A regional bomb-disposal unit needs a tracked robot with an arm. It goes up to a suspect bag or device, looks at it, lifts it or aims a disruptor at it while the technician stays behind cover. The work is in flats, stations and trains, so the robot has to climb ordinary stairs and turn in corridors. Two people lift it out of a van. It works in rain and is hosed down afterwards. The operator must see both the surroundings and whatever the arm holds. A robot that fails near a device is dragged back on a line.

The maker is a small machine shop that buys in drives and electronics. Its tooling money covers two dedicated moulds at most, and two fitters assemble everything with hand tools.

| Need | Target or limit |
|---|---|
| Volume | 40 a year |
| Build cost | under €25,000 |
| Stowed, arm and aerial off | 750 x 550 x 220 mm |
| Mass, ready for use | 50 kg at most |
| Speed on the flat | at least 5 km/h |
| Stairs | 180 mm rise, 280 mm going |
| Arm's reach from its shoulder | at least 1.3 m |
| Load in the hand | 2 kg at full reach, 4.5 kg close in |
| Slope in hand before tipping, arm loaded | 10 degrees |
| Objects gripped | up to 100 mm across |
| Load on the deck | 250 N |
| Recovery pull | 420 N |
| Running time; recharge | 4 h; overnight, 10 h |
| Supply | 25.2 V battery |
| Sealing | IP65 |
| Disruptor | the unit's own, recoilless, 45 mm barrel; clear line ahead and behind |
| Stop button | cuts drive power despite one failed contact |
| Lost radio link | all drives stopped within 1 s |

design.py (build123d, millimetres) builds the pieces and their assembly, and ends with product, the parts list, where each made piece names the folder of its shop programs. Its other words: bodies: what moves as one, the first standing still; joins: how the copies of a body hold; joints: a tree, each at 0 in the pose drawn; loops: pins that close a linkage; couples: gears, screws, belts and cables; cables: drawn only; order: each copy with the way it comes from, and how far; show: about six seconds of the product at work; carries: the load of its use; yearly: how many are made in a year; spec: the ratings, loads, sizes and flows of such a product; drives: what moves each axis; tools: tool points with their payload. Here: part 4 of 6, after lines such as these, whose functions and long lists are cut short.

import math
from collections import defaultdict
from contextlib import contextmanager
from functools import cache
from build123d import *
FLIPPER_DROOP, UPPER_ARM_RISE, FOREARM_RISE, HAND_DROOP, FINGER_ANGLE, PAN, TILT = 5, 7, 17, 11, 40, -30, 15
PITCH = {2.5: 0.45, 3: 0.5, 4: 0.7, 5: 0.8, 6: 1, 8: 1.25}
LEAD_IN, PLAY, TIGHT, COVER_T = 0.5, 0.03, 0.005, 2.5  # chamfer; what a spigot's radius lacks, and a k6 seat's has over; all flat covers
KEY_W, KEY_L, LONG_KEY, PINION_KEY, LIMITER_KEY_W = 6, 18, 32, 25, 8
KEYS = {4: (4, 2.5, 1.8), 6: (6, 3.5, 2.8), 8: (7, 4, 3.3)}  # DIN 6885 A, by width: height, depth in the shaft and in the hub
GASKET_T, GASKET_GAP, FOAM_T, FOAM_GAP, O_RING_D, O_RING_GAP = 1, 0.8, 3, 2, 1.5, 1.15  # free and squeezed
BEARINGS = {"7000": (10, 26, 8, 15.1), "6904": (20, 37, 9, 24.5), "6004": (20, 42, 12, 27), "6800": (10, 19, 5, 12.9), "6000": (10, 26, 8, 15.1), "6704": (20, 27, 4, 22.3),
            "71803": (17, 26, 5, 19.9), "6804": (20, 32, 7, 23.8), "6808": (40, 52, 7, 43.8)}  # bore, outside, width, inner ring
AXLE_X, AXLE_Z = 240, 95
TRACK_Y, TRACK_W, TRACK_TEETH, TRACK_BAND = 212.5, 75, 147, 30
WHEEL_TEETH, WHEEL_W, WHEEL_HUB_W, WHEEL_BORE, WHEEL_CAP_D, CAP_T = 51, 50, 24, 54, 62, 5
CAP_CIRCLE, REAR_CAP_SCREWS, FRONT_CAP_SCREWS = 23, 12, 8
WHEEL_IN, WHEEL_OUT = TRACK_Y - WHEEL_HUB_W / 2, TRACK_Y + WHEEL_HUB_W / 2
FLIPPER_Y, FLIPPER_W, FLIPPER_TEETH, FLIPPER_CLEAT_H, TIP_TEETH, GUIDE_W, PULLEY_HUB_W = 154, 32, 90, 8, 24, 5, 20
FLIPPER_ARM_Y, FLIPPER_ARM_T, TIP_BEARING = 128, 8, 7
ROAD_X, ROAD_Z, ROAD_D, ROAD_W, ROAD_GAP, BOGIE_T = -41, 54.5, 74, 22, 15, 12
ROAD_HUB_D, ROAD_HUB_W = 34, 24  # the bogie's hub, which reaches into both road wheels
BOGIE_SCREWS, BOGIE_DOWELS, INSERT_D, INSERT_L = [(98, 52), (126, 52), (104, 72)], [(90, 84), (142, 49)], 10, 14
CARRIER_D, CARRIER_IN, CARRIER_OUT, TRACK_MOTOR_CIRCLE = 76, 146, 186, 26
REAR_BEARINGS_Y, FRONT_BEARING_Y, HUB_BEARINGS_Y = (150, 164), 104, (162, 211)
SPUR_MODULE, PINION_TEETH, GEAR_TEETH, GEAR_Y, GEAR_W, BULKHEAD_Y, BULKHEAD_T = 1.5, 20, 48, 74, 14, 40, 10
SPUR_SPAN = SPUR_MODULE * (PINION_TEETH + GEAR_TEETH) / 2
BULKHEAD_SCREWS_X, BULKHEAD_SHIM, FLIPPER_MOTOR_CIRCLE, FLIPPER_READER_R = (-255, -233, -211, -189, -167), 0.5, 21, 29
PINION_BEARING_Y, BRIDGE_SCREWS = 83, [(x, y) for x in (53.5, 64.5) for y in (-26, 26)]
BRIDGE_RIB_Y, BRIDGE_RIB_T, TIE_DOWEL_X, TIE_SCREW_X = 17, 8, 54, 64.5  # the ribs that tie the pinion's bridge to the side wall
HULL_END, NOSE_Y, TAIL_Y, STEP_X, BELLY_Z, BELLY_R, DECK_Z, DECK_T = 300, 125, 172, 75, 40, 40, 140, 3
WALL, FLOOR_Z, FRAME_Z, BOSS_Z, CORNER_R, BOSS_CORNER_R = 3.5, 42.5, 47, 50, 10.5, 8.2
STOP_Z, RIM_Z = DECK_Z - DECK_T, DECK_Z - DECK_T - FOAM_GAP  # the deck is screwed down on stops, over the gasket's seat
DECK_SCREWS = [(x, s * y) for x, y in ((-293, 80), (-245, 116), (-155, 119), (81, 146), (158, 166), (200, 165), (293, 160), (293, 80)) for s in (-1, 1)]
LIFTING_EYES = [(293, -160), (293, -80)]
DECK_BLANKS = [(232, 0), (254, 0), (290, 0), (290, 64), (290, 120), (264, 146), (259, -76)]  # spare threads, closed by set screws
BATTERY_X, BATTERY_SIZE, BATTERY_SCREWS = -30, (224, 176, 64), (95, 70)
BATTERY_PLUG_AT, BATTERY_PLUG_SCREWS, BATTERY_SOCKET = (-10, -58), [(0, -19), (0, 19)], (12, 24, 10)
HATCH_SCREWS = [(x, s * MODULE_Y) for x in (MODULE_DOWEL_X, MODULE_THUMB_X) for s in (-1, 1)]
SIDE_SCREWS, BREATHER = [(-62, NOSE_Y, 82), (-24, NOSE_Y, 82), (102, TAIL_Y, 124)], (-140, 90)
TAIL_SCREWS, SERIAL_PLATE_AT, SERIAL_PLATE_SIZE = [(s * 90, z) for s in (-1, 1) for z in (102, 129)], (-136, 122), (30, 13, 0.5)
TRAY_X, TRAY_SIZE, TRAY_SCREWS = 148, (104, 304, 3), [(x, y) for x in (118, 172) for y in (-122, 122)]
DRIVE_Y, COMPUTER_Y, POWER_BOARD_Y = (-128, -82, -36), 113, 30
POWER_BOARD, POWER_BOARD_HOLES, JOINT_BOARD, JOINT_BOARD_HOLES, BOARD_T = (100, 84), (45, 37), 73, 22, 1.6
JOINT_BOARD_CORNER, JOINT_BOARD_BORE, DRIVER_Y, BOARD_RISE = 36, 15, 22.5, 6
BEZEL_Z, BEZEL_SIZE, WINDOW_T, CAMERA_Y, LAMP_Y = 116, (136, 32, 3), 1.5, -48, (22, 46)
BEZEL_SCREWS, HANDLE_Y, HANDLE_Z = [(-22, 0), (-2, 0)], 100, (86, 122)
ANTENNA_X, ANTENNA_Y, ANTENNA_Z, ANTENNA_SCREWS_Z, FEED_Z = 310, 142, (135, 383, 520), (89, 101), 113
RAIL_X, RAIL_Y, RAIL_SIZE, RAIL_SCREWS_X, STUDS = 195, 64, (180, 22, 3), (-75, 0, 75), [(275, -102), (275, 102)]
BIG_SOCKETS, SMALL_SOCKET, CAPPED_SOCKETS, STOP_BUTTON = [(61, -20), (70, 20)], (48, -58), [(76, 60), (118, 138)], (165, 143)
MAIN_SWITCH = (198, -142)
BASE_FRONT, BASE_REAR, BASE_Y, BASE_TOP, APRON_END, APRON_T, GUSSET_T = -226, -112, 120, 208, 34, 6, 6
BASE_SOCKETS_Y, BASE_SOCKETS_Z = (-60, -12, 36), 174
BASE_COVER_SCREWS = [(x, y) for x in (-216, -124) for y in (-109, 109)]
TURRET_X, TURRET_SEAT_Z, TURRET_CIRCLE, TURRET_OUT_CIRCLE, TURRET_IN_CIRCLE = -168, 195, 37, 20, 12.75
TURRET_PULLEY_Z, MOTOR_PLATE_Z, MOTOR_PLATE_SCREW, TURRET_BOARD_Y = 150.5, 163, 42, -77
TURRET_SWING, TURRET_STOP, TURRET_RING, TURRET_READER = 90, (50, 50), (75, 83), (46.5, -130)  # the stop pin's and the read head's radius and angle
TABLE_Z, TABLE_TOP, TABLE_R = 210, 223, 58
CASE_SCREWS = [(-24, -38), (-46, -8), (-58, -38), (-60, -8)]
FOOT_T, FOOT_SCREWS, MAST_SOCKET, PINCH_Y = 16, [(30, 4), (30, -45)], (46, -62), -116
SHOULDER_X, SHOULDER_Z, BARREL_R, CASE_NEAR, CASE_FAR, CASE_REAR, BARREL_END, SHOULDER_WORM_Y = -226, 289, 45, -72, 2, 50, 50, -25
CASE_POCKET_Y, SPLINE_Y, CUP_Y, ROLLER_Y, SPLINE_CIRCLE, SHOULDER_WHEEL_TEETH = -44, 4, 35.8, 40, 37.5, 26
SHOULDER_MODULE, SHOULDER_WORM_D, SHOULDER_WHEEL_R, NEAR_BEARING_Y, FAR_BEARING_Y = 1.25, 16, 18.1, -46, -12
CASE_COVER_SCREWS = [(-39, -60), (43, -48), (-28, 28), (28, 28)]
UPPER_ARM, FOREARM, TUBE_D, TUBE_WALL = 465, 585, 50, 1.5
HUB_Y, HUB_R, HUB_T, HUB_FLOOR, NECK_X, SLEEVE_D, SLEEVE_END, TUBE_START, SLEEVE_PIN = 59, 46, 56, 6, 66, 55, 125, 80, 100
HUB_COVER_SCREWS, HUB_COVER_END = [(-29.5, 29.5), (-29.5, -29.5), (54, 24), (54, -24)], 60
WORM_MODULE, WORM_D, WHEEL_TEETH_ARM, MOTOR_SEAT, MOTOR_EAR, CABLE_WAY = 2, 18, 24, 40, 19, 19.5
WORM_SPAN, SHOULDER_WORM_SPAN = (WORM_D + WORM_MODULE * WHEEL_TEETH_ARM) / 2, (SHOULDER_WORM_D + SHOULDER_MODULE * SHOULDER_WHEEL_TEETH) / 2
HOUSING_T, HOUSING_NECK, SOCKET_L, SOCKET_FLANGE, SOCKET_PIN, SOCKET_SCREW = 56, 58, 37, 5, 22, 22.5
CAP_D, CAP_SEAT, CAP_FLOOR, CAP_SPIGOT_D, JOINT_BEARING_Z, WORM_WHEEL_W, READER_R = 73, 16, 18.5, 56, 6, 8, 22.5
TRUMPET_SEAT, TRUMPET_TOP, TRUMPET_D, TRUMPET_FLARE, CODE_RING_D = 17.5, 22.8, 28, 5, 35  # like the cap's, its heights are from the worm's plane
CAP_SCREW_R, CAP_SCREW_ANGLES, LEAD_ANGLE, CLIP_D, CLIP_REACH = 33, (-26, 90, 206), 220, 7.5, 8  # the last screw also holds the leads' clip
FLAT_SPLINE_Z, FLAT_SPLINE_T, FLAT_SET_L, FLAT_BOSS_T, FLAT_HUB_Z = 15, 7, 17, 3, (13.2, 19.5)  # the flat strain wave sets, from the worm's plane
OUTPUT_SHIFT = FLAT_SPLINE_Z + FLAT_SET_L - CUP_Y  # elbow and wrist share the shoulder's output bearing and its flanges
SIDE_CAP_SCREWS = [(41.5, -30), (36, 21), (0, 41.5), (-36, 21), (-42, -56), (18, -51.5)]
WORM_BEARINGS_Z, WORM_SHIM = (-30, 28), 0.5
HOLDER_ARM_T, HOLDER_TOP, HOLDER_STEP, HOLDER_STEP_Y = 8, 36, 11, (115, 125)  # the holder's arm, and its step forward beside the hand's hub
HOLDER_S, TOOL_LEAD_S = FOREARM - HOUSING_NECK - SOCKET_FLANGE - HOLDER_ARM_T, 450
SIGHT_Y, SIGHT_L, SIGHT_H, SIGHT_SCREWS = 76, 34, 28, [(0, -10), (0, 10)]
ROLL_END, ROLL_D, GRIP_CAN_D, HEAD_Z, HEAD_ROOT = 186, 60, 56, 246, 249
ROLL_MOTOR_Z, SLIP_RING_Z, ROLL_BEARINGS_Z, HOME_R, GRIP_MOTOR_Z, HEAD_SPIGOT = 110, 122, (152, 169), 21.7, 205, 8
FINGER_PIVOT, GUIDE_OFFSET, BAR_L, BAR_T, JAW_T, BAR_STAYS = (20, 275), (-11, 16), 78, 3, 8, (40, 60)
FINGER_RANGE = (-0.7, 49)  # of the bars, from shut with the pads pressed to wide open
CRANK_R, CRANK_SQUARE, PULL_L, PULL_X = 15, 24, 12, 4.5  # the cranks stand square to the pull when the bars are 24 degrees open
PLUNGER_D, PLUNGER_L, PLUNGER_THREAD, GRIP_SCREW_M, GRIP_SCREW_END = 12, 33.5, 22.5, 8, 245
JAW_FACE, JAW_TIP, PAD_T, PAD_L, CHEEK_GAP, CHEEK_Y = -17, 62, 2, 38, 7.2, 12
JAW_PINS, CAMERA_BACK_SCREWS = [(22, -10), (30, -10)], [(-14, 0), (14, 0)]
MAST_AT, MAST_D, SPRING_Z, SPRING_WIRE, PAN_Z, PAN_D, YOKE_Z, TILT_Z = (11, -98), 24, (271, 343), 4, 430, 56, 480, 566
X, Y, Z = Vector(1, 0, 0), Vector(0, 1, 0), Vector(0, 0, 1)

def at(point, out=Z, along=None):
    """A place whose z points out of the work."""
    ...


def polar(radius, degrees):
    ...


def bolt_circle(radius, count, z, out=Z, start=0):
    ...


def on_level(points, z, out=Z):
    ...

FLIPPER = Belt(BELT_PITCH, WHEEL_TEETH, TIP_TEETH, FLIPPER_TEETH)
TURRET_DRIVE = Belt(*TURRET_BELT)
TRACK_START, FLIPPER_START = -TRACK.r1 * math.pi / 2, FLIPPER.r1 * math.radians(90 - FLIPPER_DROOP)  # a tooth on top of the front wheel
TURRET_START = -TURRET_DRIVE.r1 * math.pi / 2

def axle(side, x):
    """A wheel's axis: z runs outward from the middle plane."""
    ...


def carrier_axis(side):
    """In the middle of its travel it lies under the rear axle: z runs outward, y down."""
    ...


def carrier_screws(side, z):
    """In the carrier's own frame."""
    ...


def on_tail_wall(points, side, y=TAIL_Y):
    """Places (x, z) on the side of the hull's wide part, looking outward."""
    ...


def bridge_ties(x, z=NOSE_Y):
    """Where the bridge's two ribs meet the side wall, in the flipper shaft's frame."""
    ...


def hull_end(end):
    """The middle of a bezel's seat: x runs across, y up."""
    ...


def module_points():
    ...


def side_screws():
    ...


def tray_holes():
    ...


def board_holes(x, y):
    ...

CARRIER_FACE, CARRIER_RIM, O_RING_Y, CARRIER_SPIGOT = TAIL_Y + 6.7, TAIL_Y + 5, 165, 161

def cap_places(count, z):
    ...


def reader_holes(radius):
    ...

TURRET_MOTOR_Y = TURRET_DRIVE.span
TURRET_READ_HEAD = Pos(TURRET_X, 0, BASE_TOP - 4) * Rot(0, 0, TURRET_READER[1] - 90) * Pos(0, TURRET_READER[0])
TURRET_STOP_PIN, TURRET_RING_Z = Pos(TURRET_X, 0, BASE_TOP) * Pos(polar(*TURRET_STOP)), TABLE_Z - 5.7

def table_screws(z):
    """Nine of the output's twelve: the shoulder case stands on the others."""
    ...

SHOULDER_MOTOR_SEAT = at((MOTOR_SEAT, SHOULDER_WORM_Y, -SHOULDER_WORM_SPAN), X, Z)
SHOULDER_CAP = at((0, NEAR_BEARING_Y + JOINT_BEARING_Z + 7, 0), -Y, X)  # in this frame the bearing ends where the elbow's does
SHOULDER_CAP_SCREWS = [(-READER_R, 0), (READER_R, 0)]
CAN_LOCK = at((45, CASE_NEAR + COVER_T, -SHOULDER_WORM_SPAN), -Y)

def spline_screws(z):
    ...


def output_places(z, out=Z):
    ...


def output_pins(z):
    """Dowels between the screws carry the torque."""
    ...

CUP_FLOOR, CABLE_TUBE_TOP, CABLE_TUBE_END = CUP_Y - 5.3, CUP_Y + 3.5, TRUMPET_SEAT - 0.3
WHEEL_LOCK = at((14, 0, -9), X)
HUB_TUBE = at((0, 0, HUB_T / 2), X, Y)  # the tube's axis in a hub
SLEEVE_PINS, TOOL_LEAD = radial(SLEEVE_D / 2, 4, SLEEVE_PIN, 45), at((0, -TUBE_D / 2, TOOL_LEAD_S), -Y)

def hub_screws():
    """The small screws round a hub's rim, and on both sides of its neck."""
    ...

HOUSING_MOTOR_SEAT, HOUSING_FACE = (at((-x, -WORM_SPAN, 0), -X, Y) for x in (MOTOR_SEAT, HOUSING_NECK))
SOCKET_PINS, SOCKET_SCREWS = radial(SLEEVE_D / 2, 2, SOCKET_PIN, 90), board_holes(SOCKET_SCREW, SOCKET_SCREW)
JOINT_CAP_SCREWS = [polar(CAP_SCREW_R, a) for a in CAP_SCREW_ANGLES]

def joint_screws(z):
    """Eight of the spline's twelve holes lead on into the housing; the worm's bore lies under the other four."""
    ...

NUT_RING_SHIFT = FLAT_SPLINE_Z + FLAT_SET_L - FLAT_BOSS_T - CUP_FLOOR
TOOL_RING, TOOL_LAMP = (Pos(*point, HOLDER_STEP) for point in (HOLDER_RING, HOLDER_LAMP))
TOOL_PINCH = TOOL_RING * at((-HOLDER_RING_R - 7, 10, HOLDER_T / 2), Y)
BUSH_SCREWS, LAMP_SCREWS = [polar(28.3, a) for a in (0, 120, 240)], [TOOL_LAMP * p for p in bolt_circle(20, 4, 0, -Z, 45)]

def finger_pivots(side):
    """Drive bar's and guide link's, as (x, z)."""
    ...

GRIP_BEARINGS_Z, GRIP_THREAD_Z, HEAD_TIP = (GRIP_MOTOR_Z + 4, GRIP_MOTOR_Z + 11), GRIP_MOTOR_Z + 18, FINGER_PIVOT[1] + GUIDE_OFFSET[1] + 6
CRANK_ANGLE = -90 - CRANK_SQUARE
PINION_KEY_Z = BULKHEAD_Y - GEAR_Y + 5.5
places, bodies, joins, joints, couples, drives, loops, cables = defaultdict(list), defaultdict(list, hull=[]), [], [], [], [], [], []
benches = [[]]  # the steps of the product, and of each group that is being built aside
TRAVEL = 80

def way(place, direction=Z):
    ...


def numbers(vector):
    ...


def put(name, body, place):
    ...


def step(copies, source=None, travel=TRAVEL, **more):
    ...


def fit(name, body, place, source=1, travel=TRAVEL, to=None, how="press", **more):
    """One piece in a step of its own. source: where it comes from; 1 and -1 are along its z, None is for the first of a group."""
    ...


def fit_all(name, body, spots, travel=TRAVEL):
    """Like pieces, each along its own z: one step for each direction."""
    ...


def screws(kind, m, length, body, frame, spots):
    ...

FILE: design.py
def unit(parts, source, travel=TRAVEL):
    """The parts of a bought unit, in one step: (name, body, place)."""
    copies = [put(*part) for part in parts]
    step(copies, source, travel)
    return copies


def bearing(size, place, inner, outer, source=1, travel=TRAVEL, shaft=None, seat=None):
    rings = unit([(f"Bearing {size} inner", inner, place), (f"Bearing {size} outer", outer, place)], way(place) * source, travel)
    joins.extend([ring, piece, "press"] for ring, piece in zip(rings, (shaft, seat)) if piece)
    return rings


def bond(copies, to):
    """With retaining compound or sealant."""
    joins.extend([to, copy, "glue"] for copy in copies)


def key(body, frame, radius, z, length=KEY_L, width=KEY_W):
    height, sink, _ = KEYS[width]
    return fit(f"Key {width}x{height}x{length}", body, frame * Pos(radius - sink, 0, z), way(frame, X), 20)


@contextmanager
def group(name, source, travel=TRAVEL, **more):
    benches.append([])
    yield
    steps = benches.pop()
    benches[-1].append({"group": name, "steps": steps})
    step([f"@{name}"], source, travel, **more)


def hinge(name, on, moves, place, axis=Z, span=None):
    joints.append({"name": name, "type": "hinge", "on": on, "moves": moves, "at": numbers(place.position), "axis": numbers(way(place, axis)), **({"range": span} if span else {})})


def couple(follows, drive, between, ratio=None, **more):
    couples.append({"follows": follows, "drive": drive, "between": between, **({"ratio": ratio} if ratio else {}), **more})


def drive(joint, by, rated, peak, speed, brake):
    drives.append({"joint": joint, "by": by, "rated": rated, "peak": peak, "speed": speed, "brake": brake})


def worm_mesh(wheel, worm, teeth, joint_axis):
    """The worm, turned into mesh with its wheel; and the worm's turns about its z for one of the joint."""
    out = -way(worm, X)
    hand = round(way(wheel).cross(out).dot(way(worm)))
    turned_by = math.degrees(math.atan2(out.cross(way(wheel, X)).dot(way(wheel)), out.dot(way(wheel, X))))
    return worm * Rot(0, 0, -teeth * hand * turned_by), -teeth * hand * round(way(wheel).dot(joint_axis))


def cable(d, *legs, finish="black rubber"):
    """legs: (body, frame, corners). Each corner is rounded to three diameters, where there is room."""
    path = [(body, (frame * Pos(corner)).position) for body, frame, corners in legs for corner in corners]
    ways = [(b - a).normalized() for (_, a), (_, b) in zip(path, path[1:])]
    runs = [(b - a).length for (_, a), (_, b) in zip(path, path[1:])]
    wants = [0, *(3.1 * d * math.tan(math.radians(a.get_angle(b)) / 2) for a, b in zip(ways, ways[1:])), 0]
    through = [[path[0][0], numbers(path[0][1]), numbers(ways[0])]]
    for k, (body, corner) in enumerate(path[1:-1], 1):
        cut = wants[k] * min(1, *((runs[i] - 0.5) / (wants[i] + wants[i + 1] + 1e-9) for i in (k - 1, k)))
        through += [[body, numbers(corner - ways[k - 1] * cut), numbers(ways[k - 1])], [body, numbers(corner + ways[k] * cut), numbers(ways[k])]][:1 + (cut > 0.1)]
    cables.append({"d": d, "finish": finish, "through": [*through, [path[-1][0], numbers(path[-1][1]), numbers(ways[-1])]]})


ROBOT, FLIP, SIDES = Location(), Rot(180, 0, 0), {"left": -1, "right": 1}
TO_TIP = Vector(-math.cos(math.radians(FLIPPER_DROOP)), 0, -math.sin(math.radians(FLIPPER_DROOP)))
flipper = lambda side: at((-AXLE_X, 0, AXLE_Z), side * Y, TO_TIP)
upright = lambda x, y: at((x, y, AXLE_Z), -Y, X)  # a wheel or track: y is up
slope = lambda degrees: Vector(math.cos(math.radians(degrees)), 0, math.sin(math.radians(degrees)))
TURRET = Pos(TURRET_X, 0, 0)
SHOULDER = Pos(SHOULDER_X, 0, SHOULDER_Z)
SHOULDER_AXIS = SHOULDER * at((0, 0, 0), Y, X)
SHOULDER_OUT = SHOULDER * at((0, 0, 0), Y, slope(UPPER_ARM_RISE))
SHOULDER_HUB = SHOULDER_OUT * Pos(0, 0, HUB_Y)
ELBOW = SHOULDER_HUB * Pos(UPPER_ARM, -WORM_SPAN, HUB_T / 2) * FLIP
ELBOW_OUT = at(ELBOW.position, -Y, slope(180 - FOREARM_RISE))
ELBOW_HUB = ELBOW_OUT * Pos(0, 0, HUB_Y + OUTPUT_SHIFT)
WRIST = ELBOW_HUB * Pos(FOREARM, WORM_SPAN, HUB_T / 2)
WRIST_OUT = at(WRIST.position, Y, slope(180 + HAND_DROOP))
WRIST_HUB = WRIST_OUT * Pos(0, 0, HUB_Y + OUTPUT_SHIFT)
HOLDER = ELBOW_HUB * HUB_TUBE * Rot(0, 0, 180) * Pos(0, 0, HOLDER_S)
HAND = WRIST_HUB * HUB_TUBE
MAST = TURRET * Pos(*MAST_AT)
YOKE = MAST * Rot(0, 0, PAN)
CAMERA = YOKE * Pos(0, 0, TILT_Z) * Rot(0, TILT, 0)
TRAY = Pos(TRAY_X, 0, BOSS_Z + 2)
TURRET_BOARD = TURRET * Pos(0, TURRET_BOARD_Y, DECK_Z + 0.2 + COVER_T) * Rot(0, 0, 180)
HUB_BOARD_Z = HUB_FLOOR + BOARD_RISE + BOARD_T


def fit_hull_fittings(hull):
    """Whatever is screwed on through the wall is bedded in sealant."""
    for end in (-1, 1):
        face = hull_end(end)
        fit("Driving camera", "hull", face * Pos(CAMERA_Y, 0), to=hull, how="glue")
        for y in LAMP_Y:
            fit("Driving lamp", "hull", face * Pos(y, 0), to=hull, how="glue")
        fit("Window", "hull", face, to=hull, how="glue")
        fit("Bezel", "hull", face * Pos(0, 0, WINDOW_T))
        bond(screws("Button", 3, 8, "hull", face, on_level(BEZEL_SCREWS, WINDOW_T + BEZEL_SIZE[2])), hull)
    for y in (-HANDLE_Y, HANDLE_Y):
        fit("Tow handle", "hull", at((HULL_END, y, sum(HANDLE_Z) / 2), X, Y), to=hull, how="glue")
        screws("Button", 5, 10, "hull", ROBOT, [at((HULL_END - WALL, y, z), -X) for z in HANDLE_Z])
    fit("Cable bush", "hull", at((HULL_END - 4, ANTENNA_Y, FEED_Z), X), to=hull, how="glue")
    fit("Antenna mount", "hull", Pos(ANTENNA_X, ANTENNA_Y), X, to=hull, how="glue")
    screws("Button", 5, 10, "hull", ROBOT, [at((HULL_END - WALL, ANTENNA_Y, z), -X) for z in ANTENNA_SCREWS_Z])
    fit("Antenna socket", "hull", Pos(ANTENNA_X, ANTENNA_Y, ANTENNA_Z[0]))
    fit("Breather", "hull", at((HULL_END, *BREATHER), X))
    screws("Button", 3, 4, "hull", ROBOT, side_screws())
    fit("Rating plate", "hull", at((-28, -NOSE_Y, 107), -Y, X), to=hull, how="glue")
    fit("Serial plate", "hull", at((HULL_END, *SERIAL_PLATE_AT), X, Y), to=hull, how="glue")


def fit_bogie(name, side, hull):
    """Its inserts stand flush with its face, so that the screws clamp metal on metal. The axle takes its first bearing on the bench, and stands on the anvil for its second."""
    body, centre = f"{name} road wheels", at((ROAD_X, side * TRACK_Y, ROAD_Z), Y, X)
    first, second = (centre * turn * Pos(0, 0, ROAD_HUB_W / 2 - BEARINGS["6000"][2]) for turn in (ROBOT, FLIP))
    bond(fit_all("Dowel 8x30", "hull", on_tail_wall(BOGIE_DOWELS, side, TAIL_Y - WALL)), hull)
    with group(f"{name} bogie", side * Y):
        frame = fit(f"{name.title()} bogie", "hull", ROBOT, None)
        with group(f"{name} road axle", way(first)):
            pin = fit("Road axle", body, centre, None)
            bearing("6000", first, body, "hull", shaft=pin, seat=frame)
        bearing("6000", second, body, "hull", shaft=pin, seat=frame)
        for turn in (ROBOT, FLIP):
            wheel = fit("Road wheel", body, centre * turn * Pos(0, 0, ROAD_GAP / 2), to=pin)
            face = centre * turn * Pos(0, 0, ROAD_GAP / 2 + ROAD_W - 5)
            fit("Washer M6", body, face)
            bond(screws("Button", 6, 10, body, face, [Pos(0, 0, 1.6)]), pin)
        for piece, y in (("Bogie insert", TAIL_Y + INSERT_L), ("Bogie o ring", TAIL_Y + O_RING_GAP / 2)):
            fit_all(piece, "hull", [p * FLIP for p in on_tail_wall(BOGIE_SCREWS, side, y)])
    screws("Button", 6, 16, "hull", ROBOT, [p * FLIP for p in on_tail_wall(BOGIE_SCREWS, side, TAIL_Y - WALL)])
    hinge(body, "hull", body, centre, -Z)
    return wheel


def fit_flipper_drive(hull):
    """The limiter's long hub runs in the bulkhead, so that the whole drive goes in as one. Its screws are tightened only when the shaft lies in both of the hull's bearings.
    The pinion is pressed into its bearing on the bench, and slides on the motor's shaft with the bridge; its set screw is tightened last, between the bridge's feet."""
    frame, shaft_at, foot = axle(1, -AXLE_X), flipper(1), BULKHEAD_Y + BULKHEAD_T / 2
    geared = 270 - 180 / PINION_TEETH + FLIPPER_DROOP * GEAR_TEETH / PINION_TEETH
    pinion_at, gear_at = frame * Pos(SPUR_SPAN, 0, GEAR_Y) * Rot(0, 0, geared), shaft_at * Pos(0, 0, GEAR_Y)
    motor_at = frame * Pos(SPUR_SPAN, 0, BULKHEAD_Y) * FLIP
    rotor_at = pinion_at * Pos(0, 0, BULKHEAD_Y - GEAR_Y) * FLIP
    shim = fit("Bulkhead shim", "hull", Pos(0, foot, FLOOR_Z), travel=120)
    with group("flipper drive", Z, 120):
        plate = fit("Bulkhead", "hull", frame, None)
        fit("Bulkhead bush", "hull", frame * Pos(0, 0, BULKHEAD_Y), to=plate)
        motor = unit([("Flipper motor", "hull", motor_at), ("Flipper motor shaft", "flipper pinion", rotor_at)], -Y)
        screws("Countersunk", 5, 20, "hull", frame * Pos(SPUR_SPAN, 0), bolt_circle(FLIPPER_MOTOR_CIRCLE, 4, BULKHEAD_Y + BULKHEAD_T, start=45))
        fit(f"Key 4x4x{PINION_KEY}", "flipper pinion", rotor_at * Pos(3.5, 0, PINION_KEY_Z), way(rotor_at, X), 10)
        with group("torque limiter", Y):
            hub = fit("Limiter hub", "flippers", gear_at, None)
            gear = fit("Flipper gear", "flippers", gear_at)
            fit("Limiter nut", "flippers", gear_at)
        fit("Encoder ring", "flippers", shaft_at * Pos(0, 0, BULKHEAD_Y - 4.2), -1, to=hub, how="glue")
        with group("pinion bridge", Y):
            bridge = fit("Pinion bridge", "hull", frame, None)
            ring, _ = bearing("6804", frame * Pos(SPUR_SPAN, 0, PINION_BEARING_Y), "flipper pinion", "hull", -1, seat=bridge)
            pinion = fit("Flipper pinion", "flipper pinion", pinion_at, -1, to=ring)
        screws("Cap", 5, 50, "hull", frame, on_level(BRIDGE_SCREWS, PINION_BEARING_Y + 8.5))
        screws("Set", 4, 6, "flipper pinion", pinion_at, [at((0, 12, -15), Y)])
        reader = frame * at((0, -FLIPPER_READER_R, BULKHEAD_Y), -Z, X)
        fit("Read head", "hull", reader)
        screws("Cap", 2.5, 8, "hull", reader, on_level(reader_holes(0), 4))
    dowels = fit_all("Dowel 4x14", "hull", [frame * p for p in bridge_ties(TIE_DOWEL_X, NOSE_Y - 14)])
    ties = screws("Button", 4, 12, "hull", frame, bridge_ties(TIE_SCREW_X))
    belly = screws("Button", 4, 12, "hull", ROBOT, on_level([(x, foot) for x in BULKHEAD_SCREWS_X], BELLY_Z, -Z))
    bond([shim, *dowels, *ties, *belly], hull)  # the shim, the dowels and the screws' heads are bedded in sealant
    with group("flipper shaft", Y, 450):
        shaft = fit("Flipper shaft", "flippers", shaft_at, None)
        key("flippers", shaft_at, 12.5, GEAR_Y, LONG_KEY, LIMITER_KEY_W)
    screws("Set", 5, 6, "flippers", gear_at, [at((0, 18.5, -18.5), Y)])
    hinge("flippers", "hull", "flippers", shaft_at)
    hinge("flipper pinion", "hull", "flipper pinion", pinion_at)
    couple("flipper pinion", "flippers", [pinion, gear], -GEAR_TEETH / PINION_TEETH)
    drive("flippers", motor, 65, 90, 30, True)
    return shaft


def fit_belt(name, cord_name, body, place):
    cord, belt = put(cord_name, body, place), put(name, body, place)
    step([cord])
    step([belt], in_place="poured")
    joins.append([belt, cord, "overmould"])
    return belt


def fit_flipper(name, side, hull, shaft):
    frame, hub_at, body, tip_body = flipper(side), axle(side, -AXLE_X), f"{name} front wheel", f"{name} tip wheel"
    bearing("6004", frame * Pos(0, 0, FRONT_BEARING_Y), "flippers", "hull", travel=130, shaft=shaft, seat=hull)
    fit("Seal sleeve", "flippers", frame * Pos(0, 0, FRONT_BEARING_Y + 12), travel=120, to=shaft, how="glue")  # so that no water passes under it
    fit("Lip seal 25x42x7", "hull", frame * Pos(0, 0, NOSE_Y - 7), travel=120, to=hull)
    key("flippers", frame, 10, FLIPPER_ARM_Y + LONG_KEY / 2, LONG_KEY)
    belt_at = flipper(-1) * Pos(0, 0, -side * FLIPPER_Y)
    tip, tip_at = frame * Pos(FLIPPER.span, 0), belt_at * Pos(FLIPPER.span, 0) * Rot(0, 0, FLIPPER.small_wheel_turn(FLIPPER_START) - 90)
    with group(f"{name} flipper", side * Y, 150):
        fit("Flipper arm", "flippers", frame, None)
        pin = fit("Tip axle", "flippers", tip)
        screws("Button", 6, 12, "flippers", tip, [at((0, 0, FLIPPER_ARM_Y + 3), -Z)])
        with group(f"{name} tip wheel", side * Y):
            tip_wheel = fit("Tip wheel", tip_body, tip_at, None)
            for turn in (ROBOT, FLIP):
                bearing("6800", tip_at * turn * Pos(0, 0, TIP_BEARING), "flippers", tip_body, shaft=pin, seat=tip_wheel)
        fit("Washer M6", "flippers", tip * Pos(0, 0, FLIPPER_Y + TIP_BEARING + 5))
        screws("Button", 6, 10, "flippers", tip, [Pos(0, 0, FLIPPER_Y + TIP_BEARING + 6.6)])
    fit("Shim ring", "flippers", frame * Pos(0, 0, FLIPPER_ARM_Y + LONG_KEY), travel=100)
    with group(f"{name} front hub", side * Y, 120):
        hub = fit("Front hub", body, hub_at, None)
        bearing("6804", hub_at * Pos(0, 0, HUB_BEARINGS_Y[0]), "flippers", body, -1, seat=hub)
        fit("Bearing spacer", "flippers", hub_at * Pos(0, 0, HUB_BEARINGS_Y[0] + 7))
        bearing("6804", hub_at * Pos(0, 0, HUB_BEARINGS_Y[1]), "flippers", body, seat=hub)
        key(body, hub_at, WHEEL_BORE / 2, FLIPPER_Y + 0.5)
        pulley = fit("Flipper pulley", body, upright(-AXLE_X, side * FLIPPER_Y), side * Y, 100)
        fit("Wheel spacer", body, hub_at * Pos(0, 0, FLIPPER_Y + PULLEY_HUB_W / 2))
    end = hub_at * Pos(0, 0, HUB_BEARINGS_Y[1] + 7)
    fit("End washer", "flippers", end)
    bond(screws("Button", 6, 12, "flippers", end, [Pos(0, 0, 2)]), shaft)
    with group(f"{name} flipper belt", None, in_place="wound"):  # endless: it is slipped on with the tip axle drawn back
        belt = fit_belt("Flipper belt", "Flipper cord", "flippers", belt_at)
    key(body, hub_at, WHEEL_BORE / 2, TRACK_Y)
    wheel = fit("Wheel", body, upright(-AXLE_X, side * TRACK_Y), side * Y)
    fit("Front cap", body, hub_at * Pos(0, 0, WHEEL_OUT))
    screws("Cap", 3, 8, body, hub_at, cap_places(FRONT_CAP_SCREWS, WHEEL_OUT + CAP_T - 3))
    screws("Button", 4, 3, body, hub_at, [Pos(0, 0, WHEEL_OUT + CAP_T - 1.5)])
    hinge(body, "flippers", body, upright(-AXLE_X, side * TRACK_Y))
    hinge(tip_body, "flippers", tip_body, tip_at)
    couple(tip_body, body, [tip_wheel, pulley], belt=belt)
    return wheel


def fit_track_drive(name, side):
    """The carrier's screws stay slack until the track is on and tensioned. With the brake opened from the console, the wheel turns by hand to bring a slot over each."""
    frame, body = axle(side, AXLE_X), f"{name} drive wheel"
    motor_at, spigot = frame * Pos(0, 0, CARRIER_IN) * FLIP, carrier_axis(side)
    with group(f"{name} drive cartridge", side * Y, 200):
        carrier = fit("Bearing carrier", "hull", spigot, None)
        with group(f"{name} rear axle", -side * Y, 120):
            shaft = fit("Rear axle", body, frame, None)
            for z, source in zip(REAR_BEARINGS_Y, (-1, 1)):
                bearing("6004", frame * Pos(0, 0, z), body, "hull", source, shaft=shaft, seat=carrier)
            key(body, frame, 9, 136)
        motor = unit([("Track motor", "hull", motor_at), ("Track motor output", body, motor_at)], -side * Y)
        for spot in bolt_circle(TRACK_MOTOR_CIRCLE, 4, CARRIER_FACE, start=45):  # these screws pass inside the O-ring
            unit([(f"Bonded seal {part}", "hull", frame * spot) for part in ("ring", "lip")], side * Y)
        screws("Cap", 5, 40, "hull", frame, bolt_circle(TRACK_MOTOR_CIRCLE, 4, CARRIER_FACE + 1, start=45))
        fit("Seal sleeve", body, frame * Pos(0, 0, REAR_BEARINGS_Y[1] + 12), to=shaft, how="glue")
        fit("Lip seal 25x35x7", "hull", frame * Pos(0, 0, CARRIER_OUT - 7.5), to=carrier)
        fit("Carrier o ring", "hull", spigot * Pos(0, 0, O_RING_Y), None, in_place="opened")
    fit_all("Washer M5", "hull", [spigot * p for p in carrier_screws(side, CARRIER_RIM)])
    screws("Cap", 5, 12, "hull", spigot, carrier_screws(side, CARRIER_RIM + 1))
    key(body, frame, 9, TRACK_Y)
    fit("Rear hub", body, frame)
    fit("End washer", body, frame * Pos(0, 0, WHEEL_OUT - 0.2))
    bond(screws("Button", 6, 12, body, frame, [Pos(0, 0, WHEEL_OUT + 1.8)]), shaft)
    key(body, frame, WHEEL_BORE / 2, TRACK_Y)
    wheel = fit("Wheel", body, upright(AXLE_X, side * TRACK_Y), side * Y)
    fit("Rear cap", body, frame * Pos(0, 0, WHEEL_OUT))
    screws("Cap", 3, 8, body, frame, cap_places(REAR_CAP_SCREWS, WHEEL_OUT + CAP_T - 3))
    hinge(f"{name} track", "hull", body, upright(AXLE_X, side * TRACK_Y))
    drive(f"{name} track", motor, 9, 22, 1140, True)  # a slope of 45 degrees asks 14, for the time of the climb
    return wheel


def fit_gap_pads(body, frame, metal):
    """They take the heat of a joint board's two drivers into the metal under it."""
    bond(fit_all("Gap pad", body, [frame * Pos(0, s * (DRIVER_Y + 1)) for s in (-1, 1)]), metal)


def fit_electronics():
    top, (drive_holes, computer_holes, _) = TRAY * Pos(0, 0, TRAY_SIZE[2]), tray_holes()
    fit("Electronics tray", "hull", TRAY, travel=100)
    screws("Countersunk", 4, 8, "hull", ROBOT, on_level(TRAY_SCREWS, top.position.Z))
    fit_all("Motor drive", "hull", [top * Pos(0, y) for y in DRIVE_Y], 100)
    computer = fit("Computer", "hull", top * Pos(0, COMPUTER_Y), travel=100)
    screws("Cap", 3, 6, "hull", top, on_level(drive_holes + computer_holes, 3))
    fit("Radio", "hull", top * Pos(0, COMPUTER_Y, 26), to=computer, how="glue")  # on thermal tape
    board, holes = top * Pos(0, POWER_BOARD_Y), board_holes(*POWER_BOARD_HOLES)
    fit_all(f"Board spacer {BOARD_RISE}", "hull", [board * p for p in on_level(holes, 0)])
    fit("Power board", "hull", board * Pos(0, 0, BOARD_RISE))
    screws("Cap", 3, 12, "hull", board, on_level(holes, BOARD_RISE + BOARD_T))


def fit_battery():
    """It is charged in place. To change it, the arm module is lifted off and the platform stood on its side: four screws free it, and it leaves its plug as it comes out."""
    pack = Pos(BATTERY_X, 0, BELLY_Z + COVER_T)
    with group("battery", -Z):
        hatch = fit("Battery hatch", "hull", Pos(0, 0, BELLY_Z), None)
        fit("Hatch gasket", "hull", Pos(0, 0, BELLY_Z + COVER_T), to=hatch, how="glue")
        fit("Battery", "hull", pack)
        bond(screws("Button", 4, 10, "hull", pack, on_level(board_holes(*BATTERY_SCREWS), -COVER_T, -Z)), hatch)
    screws("Button", 4, 10, "hull", ROBOT, on_level(HATCH_SCREWS, BELLY_Z, -Z))


def fit_deck(hull):
    for spot in on_level(module_points()[:2], STOP_Z - 11):
        fit("Dowel 6x20", "hull", spot, to=hull, how="glue")
    fit("Deck gasket", "hull", Pos(0, 0, RIM_Z))
    with group("deck", Z):
        deck = fit("Deck", "hull", Pos(0, 0, DECK_Z - DECK_T), None)
        rail = fit("Payload rail", "hull", Pos(RAIL_X, RAIL_Y, DECK_Z), to=deck, how="glue")  # rail, studs and their screws are bedded in sealant
        rail_screws = [(RAIL_X + x, RAIL_Y) for x in RAIL_SCREWS_X]
        bond(screws("Countersunk", 4, 10, "hull", ROBOT, on_level(rail_screws, DECK_Z + RAIL_SIZE[2])), rail)
        for point in STUDS:
            foot = fit("Payload stud", "hull", Pos(*point, DECK_Z), to=deck, how="glue")
            bond(screws("Countersunk", 4, 16, "hull", ROBOT, on_level([point], DECK_Z + 8)), foot)
        fit_all("Nut M4", "hull", on_level(rail_screws + STUDS, DECK_Z - DECK_T, -Z))
        fit("Main switch", "hull", Pos(*MAIN_SWITCH, DECK_Z))
        for name, point in zip(("Deck socket", "Deck data socket", "Tall socket", "Payload socket", "Charge socket"), (*BIG_SOCKETS, SMALL_SOCKET, *CAPPED_SOCKETS)):
            fit(name, "hull", Pos(*point, DECK_Z))
        screws("Set", 4, 4, "hull", ROBOT, on_level(DECK_BLANKS, DECK_Z))
        fit("Battery plug", "hull", Pos(*BATTERY_PLUG_AT, STOP_Z), -1)
        bond(screws("Button", 4, 10, "hull", Pos(BATTERY_PLUG_AT), on_level(BATTERY_PLUG_SCREWS, DECK_Z)), deck)
        fit("Stop button", "hull", Pos(*STOP_BUTTON, DECK_Z))
    screws("Countersunk", 4, 12, "hull", ROBOT, on_level([p for p in DECK_SCREWS if p not in LIFTING_EYES], DECK_Z))
    fit_all("Lifting eye", "hull", [Pos(x, y, DECK_Z) for x, y in LIFTING_EYES])
    fit_all("Socket cap", "hull", on_level(CAPPED_SOCKETS, DECK_Z + 3))


def fit_turret():
    seat = TURRET * Pos(0, 0, TURRET_SEAT_Z)
    base = fit("Arm base", "hull", ROBOT, None)
    fit("Rating plate", "hull", at((-168, -BASE_Y, 172), -Y, X), to=base, how="glue")
    _, output, shaft = unit([("Turret reducer housing", "hull", seat), ("Turret reducer output", "turret", seat), ("Turret reducer input", "turret input", seat)], Z)
    screws("Button", 3, 16, "hull", seat, bolt_circle(TURRET_CIRCLE, 12, 7))  # low heads, under the code ring
    fit("Dowel 8x20", "hull", TURRET_STOP_PIN * Pos(0, 0, -12), to=base, how="glue")
    fit("Cable bush", "hull", TURRET_READ_HEAD * Pos(0, 2.5, -6), to=base, how="glue")
    fit("Read head", "hull", TURRET_READ_HEAD)
    screws("Button", 2.5, 8, "hull", TURRET_READ_HEAD, on_level(reader_holes(0), 4))
    pulley_at = TURRET * Pos(0, 0, TURRET_PULLEY_Z)
    pulley = fit("Turret pulley", "turret input", pulley_at, -1)
    screws("Cap", 3, 10, "turret input", pulley_at, bolt_circle(TURRET_IN_CIRCLE, 6, 3.2, -Z))
    motor_at, belt_at = TURRET * Pos(0, TURRET_MOTOR_Y, MOTOR_PLATE_Z), pulley_at * Pos(0, 0, 0.5) * Rot(0, 0, 90)
    small_at = belt_at * Pos(TURRET_DRIVE.span, 0, -0.2) * Rot(0, 0, TURRET_DRIVE.small_wheel_turn(TURRET_START) - 90)
    with group("turret motor", -Z):
        fit("Motor plate", "hull", motor_at * Pos(0, 0, -COVER_T), None)
        motor = unit([("Turret motor", "hull", motor_at), ("Turret motor shaft", "turret motor", motor_at)], Z)
        screws("Countersunk", 3, 8, "hull", motor_at, bolt_circle(16, 4, -COVER_T, -Z, 45))
        small = fit("Motor pulley", "turret motor", small_at, -1, to=motor[1], how="glue")
    screws("Cap", 4, 10, "hull", motor_at, on_level([(s * MOTOR_PLATE_SCREW, 0) for s in (-1, 1)], -COVER_T, -Z))
    belt = fit("Turret belt", "hull", belt_at, None, in_place="wound")  # endless: it is slipped on with the motor plate drawn in
    for name, y in zip(("Small socket", "Power socket", "Data socket"), BASE_SOCKETS_Y):
        fit(name, "hull", at((BASE_REAR, y, BASE_SOCKETS_Z), X))
    with group("base cover", -Z):
        cover = fit("Base cover", "hull", Pos(0, 0, DECK_Z + 0.2), None)
        fit_gap_pads("hull", TURRET_BOARD, cover)
        holes = board_holes(JOINT_BOARD_HOLES, JOINT_BOARD_HOLES)
        screws("Countersunk", 3, 16, "hull", TURRET_BOARD, on_level(holes, -COVER_T, -Z))
        fit_all(f"Board spacer {BOARD_RISE}", "hull", [TURRET_BOARD * p for p in on_level(holes, 0)])
        fit("Joint board", "hull", TURRET_BOARD * Pos(0, 0, BOARD_RISE))
        fit_all("Nut M3", "hull", [TURRET_BOARD * p for p in on_level(holes, BOARD_RISE + BOARD_T)])
    screws("Countersunk", 3, 8, "hull", ROBOT, on_level(BASE_COVER_SCREWS, DECK_Z + 0.2, -Z))
    with group("turntable", Z):
        table = fit("Turntable", "turret", TURRET, None)
        fit("Turret cable tube", "turret", TURRET * Pos(0, 0, TURRET_PULLEY_Z + 1), to=table)
        case = fit("Shoulder case", "turret", SHOULDER)
        screws("Cap", 5, 16, "turret", TURRET, on_level(CASE_SCREWS, TABLE_Z + 5.5, -Z))
        fit("Turret encoder ring", "turret", TURRET * Pos(0, 0, TURRET_RING_Z), -1, to=table, how="glue")
    screws("Cap", 3, 10, "turret", TURRET, table_screws(TABLE_TOP - 3.3))
    fit("Window gasket", "turret", Plane.YZ.offset(SHOULDER_X + CASE_REAR - FOAM_GAP).location)
    fit("Mast foot", "turret", TURRET, None, path=[[8, 0, 0], [0, 0, 150]])
    screws("Cap", 5, 20, "turret", TURRET, on_level(FOOT_SCREWS, TABLE_TOP + FOOT_T - 5.5))
    hinge("turret", "hull", "turret", seat, span=[-TURRET_SWING, TURRET_SWING])
    hinge("turret input", "hull", "turret input", seat)
    hinge("turret motor", "hull", "turret motor", motor_at)
    couple("turret input", "turret", [shaft, output], -100, unit=True)
    couple("turret motor", "turret input", [small, pulley], belt=belt)
    drive("turret", motor, 24, 54, 20, True)
    return case

def fit_arm_motor(which, body, rotor_body, seat, rotor):
    motor = unit([(f"{which} motor", body, seat), (f"{which} motor shaft", rotor_body, rotor)], way(seat))
    screws("Cap", 3, 10, body, seat, on_level([(s * MOTOR_EAR, 0) for s in (-1, 1)], 4))
    return motor


def fit_worm(which, body, housing, seat, wheel, wheel_at, follows, axis, first_step):
    """The far bearing goes in at first_step, before the wheel. The near one is pressed on the worm on the bench, and the worm is then screwed in past the wheel.
    Its motor preloads both bearings through a shim, which also holds the far inner ring against the worm's shoulder.
    Their room is half filled with polyglycol fluid grease. At the rated load the flanks see 135 MPa in the shoulder and 60 in the elbow (ISO 14521)."""
    name = f"{which.lower()} worm"
    piece, module, teeth = ("Shoulder worm", SHOULDER_MODULE, SHOULDER_WHEEL_TEETH) if which == "Shoulder" else ("Worm", WORM_MODULE, WHEEL_TEETH_ARM)
    worm_at, ratio = worm_mesh(wheel_at, seat * Pos(0, 0, -MOTOR_SEAT), teeth, axis)
    bearing("7000", worm_at * Pos(0, 0, WORM_BEARINGS_Z[0]), name, body, travel=120, seat=housing)
    benches[-1].insert(first_step, benches[-1].pop())
    with group(name, way(worm_at), 120, lead=math.pi * module, at=numbers(worm_at.position)):
        worm = fit(piece, name, worm_at, None)
        bearing("7000", worm_at * Pos(0, 0, WORM_BEARINGS_Z[1]), name, body, shaft=worm, seat=housing)
    fit("Worm shim", body, worm_at * Pos(0, 0, WORM_BEARINGS_Z[1] + 8))
    hinge(name, body, name, worm_at)
    couple(name, follows, [worm, wheel], ratio)
    return fit_arm_motor(which, body, name, seat, worm_at * Pos(0, 0, MOTOR_SEAT))


def fit_cup(cup_name, tube_name, body, out, shift=0, nut_shift=0):
    """The flexspline, with the ring that the hub's screws go into, its dowels, the cable tube and the output."""
    with group(f"{body} flexspline", way(out), 120):
        cup = fit(cup_name, body, out, None)
        ring = fit("Nut ring", body, out * Pos(0, 0, nut_shift), -1, to=cup)
        tube = fit(tube_name, body, out, -1, to=ring, how="glue")
        bond(fit_all("Dowel 4x40", body, [out * p for p in output_pins(max(HUB_Y + HUB_FLOOR - 40 + shift, CUP_FLOOR - 7 + nut_shift))]), ring)
        output = fit("Shoulder output", body, out * Pos(0, 0, shift), to=ring)
    return cup, tube, output


def fit_output(retainer_name, body, moves, axis, out, output, barrel):
    """The crossed roller bearing between its flanges, and the seal; the frames are as the shoulder's. Its registers hold the cup within 0.01 of the circular spline's axis."""
    rings = unit([("Roller bearing inner", moves, out * Pos(0, 0, ROLLER_Y)), ("Roller bearing outer", body, axis * Pos(0, 0, ROLLER_Y))], way(out))
    joins.extend([[rings[0], output, "press"], [rings[1], barrel, "press"]])
    fit("Shoulder flange", moves, out)
    ring = fit(retainer_name, body, axis)
    fit("Lip seal 45x55x7", body, axis * Pos(0, 0, HUB_Y - 7.5), to=ring)


def fit_encoder(body, moves, frame, cap, tube):
    """The trumpet in its bearing, the code ring and the read head; frame: the encoder cap's."""
    with group(f"{moves} trumpet", way(frame)):
        trumpet = fit("Lead trumpet", moves, frame, None, to=tube, how="glue")
        bearing("6704", frame * Pos(0, 0, CAP_FLOOR - BEARINGS["6704"][2]), moves, body, -1, shaft=trumpet, seat=cap)
        fit("Small encoder ring", moves, frame * Pos(0, 0, TRUMPET_TOP - 4), to=trumpet, how="glue")
    reader = frame * Pos(0, READER_R, CAP_FLOOR)
    fit("Read head", body, reader)
    screws("Cap", 2.5, 8, body, reader, on_level(reader_holes(0), 4))


def fit_shoulder(case):
    axis, out, seat = SHOULDER_AXIS, SHOULDER_OUT, SHOULDER * SHOULDER_MOTOR_SEAT
    wheel_at, before = axis * Pos(0, 0, SHOULDER_WORM_Y), len(benches[-1])
    far = bearing("6804", axis * Pos(0, 0, FAR_BEARING_Y), "shoulder input", "turret", -1, seat=case)
    with group("shoulder input", -Y):
        shaft = fit("Input shaft", "shoulder input", axis, None)
        wheel = fit("Shoulder worm wheel", "shoulder input", wheel_at, -1, to=shaft, how="glue")
        screws("Set", 3, 4, "shoulder input", wheel_at, [WHEEL_LOCK * Pos(0, 0, -0.5)])
    joins.append([far[0], shaft, "press"])
    bearing("6904", axis * Pos(0, 0, NEAR_BEARING_Y), "shoulder input", "turret", -1, shaft=shaft, seat=case)
    cap = fit("Shoulder encoder cap", "turret", SHOULDER * SHOULDER_CAP)
    screws("Cap", 3, 16, "turret", SHOULDER * SHOULDER_CAP, on_level(SHOULDER_CAP_SCREWS, CAP_FLOOR))
    motor = fit_worm("Shoulder", "turret", case, seat, wheel, wheel_at, "shoulder input", Y, before)
    fit("Motor can", "turret", seat, travel=130)
    screws("Set", 4, 20, "turret", SHOULDER, [CAN_LOCK * Pos(0, 0, -1.8)])
    fit("Circular spline", "turret", axis)
    generator = fit("Wave generator", "shoulder input", axis)
    fit("Circlip 19", "shoulder input", axis * Pos(0, 0, SPLINE_Y + 10), to=shaft, how="snap")
    cup, tube, output = fit_cup("Flexspline", "Shoulder cable tube", "upper arm", out)
    fit_output("Shoulder retainer", "turret", "upper arm", axis, out, output, fit("Shoulder barrel", "turret", axis))
    screws("Cap", 4, 60, "turret", axis, spline_screws(HUB_Y - 5))
    fit_encoder("turret", "upper arm", SHOULDER * SHOULDER_CAP, cap, tube)
    cover = SHOULDER * at((0, CASE_NEAR + COVER_T - GASKET_GAP, 0), -Y, X)
    fit("Shoulder gasket", "turret", cover * Pos(0, 0, -GASKET_T))
    fit("Shoulder cover", "turret", cover)
    screws("Countersunk", 3, 8, "turret", cover, on_level(CASE_COVER_SCREWS, COVER_T))
    hinge("shoulder", "turret", "upper arm", axis * Pos(0, 0, ROLLER_Y), -Z, [-UPPER_ARM_RISE, 180 - UPPER_ARM_RISE])
    hinge("shoulder input", "turret", "shoulder input", wheel_at)
    couple("shoulder input", "shoulder", [generator, cup], 100, unit=True)
    drive("shoulder", motor, 100, 157, 15, True)  # the set bears 108 N m on average at this low speed


def fit_worm_joint(which, body, moves, frame, out, axis, span, ratio):
    """frame: the housing's; out: the output's, whose z may point either way."""
    name, hand = which.lower(), round(way(frame).dot(way(out)))
    side = frame if hand > 0 else frame * Rot(0, 180, 0)
    back, shift, spins = side * Rot(0, 180, 0), Pos(0, 0, OUTPUT_SHIFT), f"{name} input"
    housing = fit("Worm housing" if hand > 0 else "Wrist housing", body, frame, None)
    with group(spins, way(back)):
        shaft = fit("Joint shaft", spins, side, None)
        wheel = fit("Worm wheel", spins, side, -1)
        bearing("6804", side * Pos(0, 0, JOINT_BEARING_Z), spins, body, shaft=shaft, seat=housing)
        rear = bearing("6804", back * Pos(0, 0, JOINT_BEARING_Z), spins, body, shaft=shaft)
    cap = fit("Encoder cap", body, back, to=rear[1])
    clip = frame * at((*JOINT_CAP_SCREWS[-1], -hand * CAP_FLOOR), -hand * Z, Vector(polar(1, LEAD_ANGLE + 90)))
    screws("Cap", 3, 8, body, frame, on_level(JOINT_CAP_SCREWS[:-1], -hand * CAP_FLOOR, -hand * Z))
    fit("Lead clip", body, clip)
    screws("Cap", 3, 10, body, clip, [Pos(0, 0, 2)])
    fit(f"{which} circular spline", body, side)
    generator = fit(f"{which} wave generator", spins, side)
    fit("Circlip 19", spins, side * Pos(0, 0, FLAT_HUB_Z[1]), to=shaft, how="snap")
    cup, tube, output = fit_cup(f"{which} flexspline", "Joint cable tube", moves, out, OUTPUT_SHIFT, NUT_RING_SHIFT)
    fit_output("Joint retainer", body, moves, side * shift, out * shift, output, fit("Output cap", body, side))
    for length, spots in zip((40, 10), joint_screws(HUB_Y - 6)):
        screws("Cap", 3, length, body, side * shift, spots)
    fit_encoder(body, moves, back, cap, tube)
    face = HOUSING_T / 2 + GASKET_GAP + COVER_T
    for piece, outer, t in (("Side gasket", face - COVER_T, GASKET_T), ("Side cap", face, COVER_T)):
        fit(piece, body, frame * Pos(0, 0, -outer if hand > 0 else outer - t), -hand)
    screws("Button", 3, 8, body, frame, on_level(SIDE_CAP_SCREWS, -hand * face, -hand * Z))
    hinge(name, body, moves, at((out * shift * Pos(0, 0, ROLLER_Y)).position, axis), span=span)
    hinge(spins, body, spins, side)
    couple(spins, name, [generator, cup], ratio, unit=True)
    return fit_worm(which, body, housing, frame * HOUSING_MOTOR_SEAT, wheel, side, spins, way(side), 1)


def close_hub(body, frame, hub):
    floor, holes = frame * Pos(0, 0, HUB_FLOOR), board_holes(JOINT_BOARD_HOLES, JOINT_BOARD_HOLES)
    screws("Cap", 4, 40, body, frame, output_places(HUB_FLOOR))
    fit_all("Standoff", body, [floor * p for p in on_level(holes, 0)])
    fit_gap_pads(body, floor, hub)
    fit("Joint board", body, floor * Pos(0, 0, BOARD_RISE))
    screws("Cap", 3, 6, body, frame, on_level(holes, HUB_BOARD_Z))
    fit("Hub gasket", body, frame * Pos(0, 0, HUB_T - COVER_T - GASKET_T))
    fit("Hub cover", body, frame * Pos(0, 0, HUB_T - COVER_T))
    screws("Countersunk", 3, 8, body, frame, on_level(HUB_COVER_SCREWS, HUB_T))


def fit_hub(body, frame):
    hub = fit("Link hub", body, frame, None)
    screws("Button", 2.5, 4, body, frame, hub_screws())
    return hub


def fit_link(body, frame, tube_name, which, moves, housing_at, out, axis, span, ratio):
    along, face, holder = frame * HUB_TUBE, housing_at * HOUSING_FACE, HOLDER_ARM_T if body == "forearm" else 0
    with group(body, way(frame)):
        hub = fit_hub(body, frame)
        tube = fit(tube_name, body, along, to=hub, how="glue")
        screws("Button", 4, 4, body, along, SLEEVE_PINS)  # pins that back up the bond; they clamp nothing
        if holder:
            fit("Cable bush", body, along * TOOL_LEAD * Pos(0, 0, -2), to=tube, how="glue")
        with group(f"{body} socket", way(along)):
            fit("Tube socket", body, face, None, to=tube, how="glue")
            if holder:
                fit_tool_holder()
        screws("Button", 4, 4, body, face, SOCKET_PINS)
        with group(which.lower(), way(along), 200):
            motor = fit_worm_joint(which, body, moves, housing_at, out, axis, span, ratio)
        for point in SOCKET_SCREWS:
            way_out = [numbers(way(face) * SOCKET_L), numbers(way(face, Vector(point).normalized()) * 80)]
            fit(f"Cap screw M4x{12 + holder}", body, face * Pos(*point, SOCKET_FLANGE + holder), None, path=way_out)
    close_hub(body, frame, hub)
    return motor


SIGHT = HOLDER * at((HOLDER_TOP, SIGHT_Y, HOLDER_ARM_T / 2), X, Z) * Rot(0, 0, 180)


def fit_tool_holder():
    """The disruptor is a payload of its own, with its own firing box and line."""
    ring = HOLDER * TOOL_RING
    with group("tool holder", -way(HOLDER)):
        holder = fit("Tool holder", "forearm", HOLDER, None)
        fit("Tool bush", "forearm", ring, -1)
        screws("Button", 3, 8, "forearm", ring, on_level(BUSH_SCREWS, -2, -Z))
        screws("Cap", 5, 20, "forearm", HOLDER, [TOOL_PINCH])
        screws("Button", 2.5, 4, "forearm", HOLDER, LAMP_SCREWS)
        fit("Aiming lamp", "forearm", HOLDER * TOOL_LAMP, to=holder, how="glue")
        fit("Laser sight", "forearm", SIGHT)
        screws("Cap", 3, 30, "forearm", SIGHT, on_level(SIGHT_SCREWS, SIGHT_H - 4))


def crank_and_plunger(opened=FINGER_ANGLE):
    """Where the upper crank's pin and the plunger's pin stand, as (x, z), with the bars so far open."""
    ahead, outward = polar(CRANK_R, CRANK_ANGLE + opened)
    x, z = FINGER_PIVOT[0] + outward, FINGER_PIVOT[1] + ahead
    return (x, z), (PULL_X, z - math.sqrt(PULL_L ** 2 - (x - PULL_X) ** 2))


def grip_turn(opened):
    """The screw's angle at which the bars stand so far open."""
    return round((crank_and_plunger()[1][1] - crank_and_plunger(opened)[1][1]) * 360 / PITCH[GRIP_SCREW_M])


def fit_finger(name, side, plunger):
    """Each is a parallelogram: its jaw stays parallel to the other. In a bar's frame, z is the pins' axis."""
    frame = HAND * Rot(0, 0, 90 - 90 * side)
    level = lambda x, z: frame * at((x, 0, z), Y, Z)
    bar_at, link_at = (level(*p) * Rot(0, 0, FINGER_ANGLE) for p in finger_pivots(1))
    jaw_at, (crank_at, fork_at) = bar_at * Pos(BAR_L, 0) * Rot(0, 0, -FINGER_ANGLE), (level(*p) for p in crank_and_plunger())
    bar, link, jaw, pull, inner = f"{name} bar", f"{name} link", f"{name} jaw", f"{name} pull link", JAW_T / 2 + 0.1
    with group(f"{name} finger", way(frame, X)):
        plate = fit("Jaw", jaw, jaw_at, None)
        fit("Jaw pad", jaw, jaw_at * at((JAW_TIP - PAD_L / 2, JAW_FACE, 0), -Y, X), to=plate, how="glue")
        bond(fit_all("Dowel 3x8", jaw, [jaw_at * p for p in on_level(JAW_PINS, -JAW_T / 2)]), plate)
        bars = [fit("Drive bar", bar, bar_at * Pos(0, 0, inner))]
        fit("Pull link", pull, at(fork_at.position, way(bar_at), (crank_at.position - fork_at.position).normalized()), -1)
        bars.append(fit("Drive bar", bar, bar_at * Pos(0, 0, -inner - BAR_T), -1))
        links = [fit("Guide link", link, link_at * Pos(0, 0, z), s) for z, s in ((inner, 1), (-inner - BAR_T, -1))]
        pins = [("Dowel 4x14", bar, crank_at, bars), ("Dowel 4x14", bar, jaw_at, bars), ("Dowel 4x14", link, link_at * Pos(BAR_L, 0), links)]
        for piece, body, spot, held in pins + [("Dowel 3x14", bar, bar_at * Pos(x, 0), bars) for x in BAR_STAYS]:
            bond(held, fit(piece, body, spot * Pos(0, 0, -7)))
    fit("Dowel 4x14", "plunger", fork_at * Pos(0, 0, -7), to=plunger, how="glue")
    hinge(bar, "gripper", bar, bar_at)
    hinge(link, "gripper", link, link_at)
    hinge(jaw, bar, jaw, jaw_at)
    hinge(pull, bar, pull, crank_at)
    for pair, spot in (([link, jaw], link_at * Pos(BAR_L, 0)), ([pull, "plunger"], fork_at)):
        loops.append({"between": pair, "at": numbers(spot.position), "axis": numbers(way(spot))})
    return bar_at, link_at


def fit_gripper():
    """A screw inside the sealed head pulls a plunger, and two links the fingers' cranks."""
    seat, plunger_at = HAND * at((0, 0, GRIP_MOTOR_Z), -Z, X), HAND * Pos(0, 0, crank_and_plunger()[1][1])
    head = fit("Gripper head", "gripper", HAND, None)
    fit("Rod seal", "gripper", HAND * Pos(0, 0, HEAD_Z) * FLIP, to=head)
    with group("fingers", way(HAND), 100):
        plunger = fit("Plunger", "plunger", plunger_at, None)
        pivots = [*fit_finger("upper", 1, plunger), *fit_finger("lower", -1, plunger)]
    for spot in pivots:
        fit("Dowel 4x24", "gripper", spot * Pos(0, 0, -CHEEK_Y), to=head, how="glue")
    with group("grip screw", -way(HAND)):
        screw = fit("Grip screw", "grip screw", HAND, None)
        for z, source in zip(GRIP_BEARINGS_Z, (-1, 1)):
            bearing("71803", HAND * Pos(0, 0, z), "grip screw", "gripper", source, shaft=screw, seat=head)
    fit("Worm shim", "gripper", HAND * Pos(0, 0, GRIP_BEARINGS_Z[0] - WORM_SHIM), -1)
    motor = fit_arm_motor("Grip", "gripper", "grip screw", seat, seat)
    hinge("grip", "gripper", "grip screw", HAND * Pos(0, 0, GRIP_BEARINGS_Z[1]), span=sorted(map(grip_turn, FINGER_RANGE)))
    joints.append({"name": "plunger", "type": "slide", "on": "gripper", "moves": "plunger", "at": numbers(plunger_at.position), "axis": numbers(way(HAND))})
    couple("plunger", "grip", [plunger, screw], -PITCH[GRIP_SCREW_M] / 360)
    drive("grip", motor, 1.1, 1.3, 1290, True)  # at the screw: about 100 N on each finger, and shut in 2 s. It has no brake, but the screw locks itself
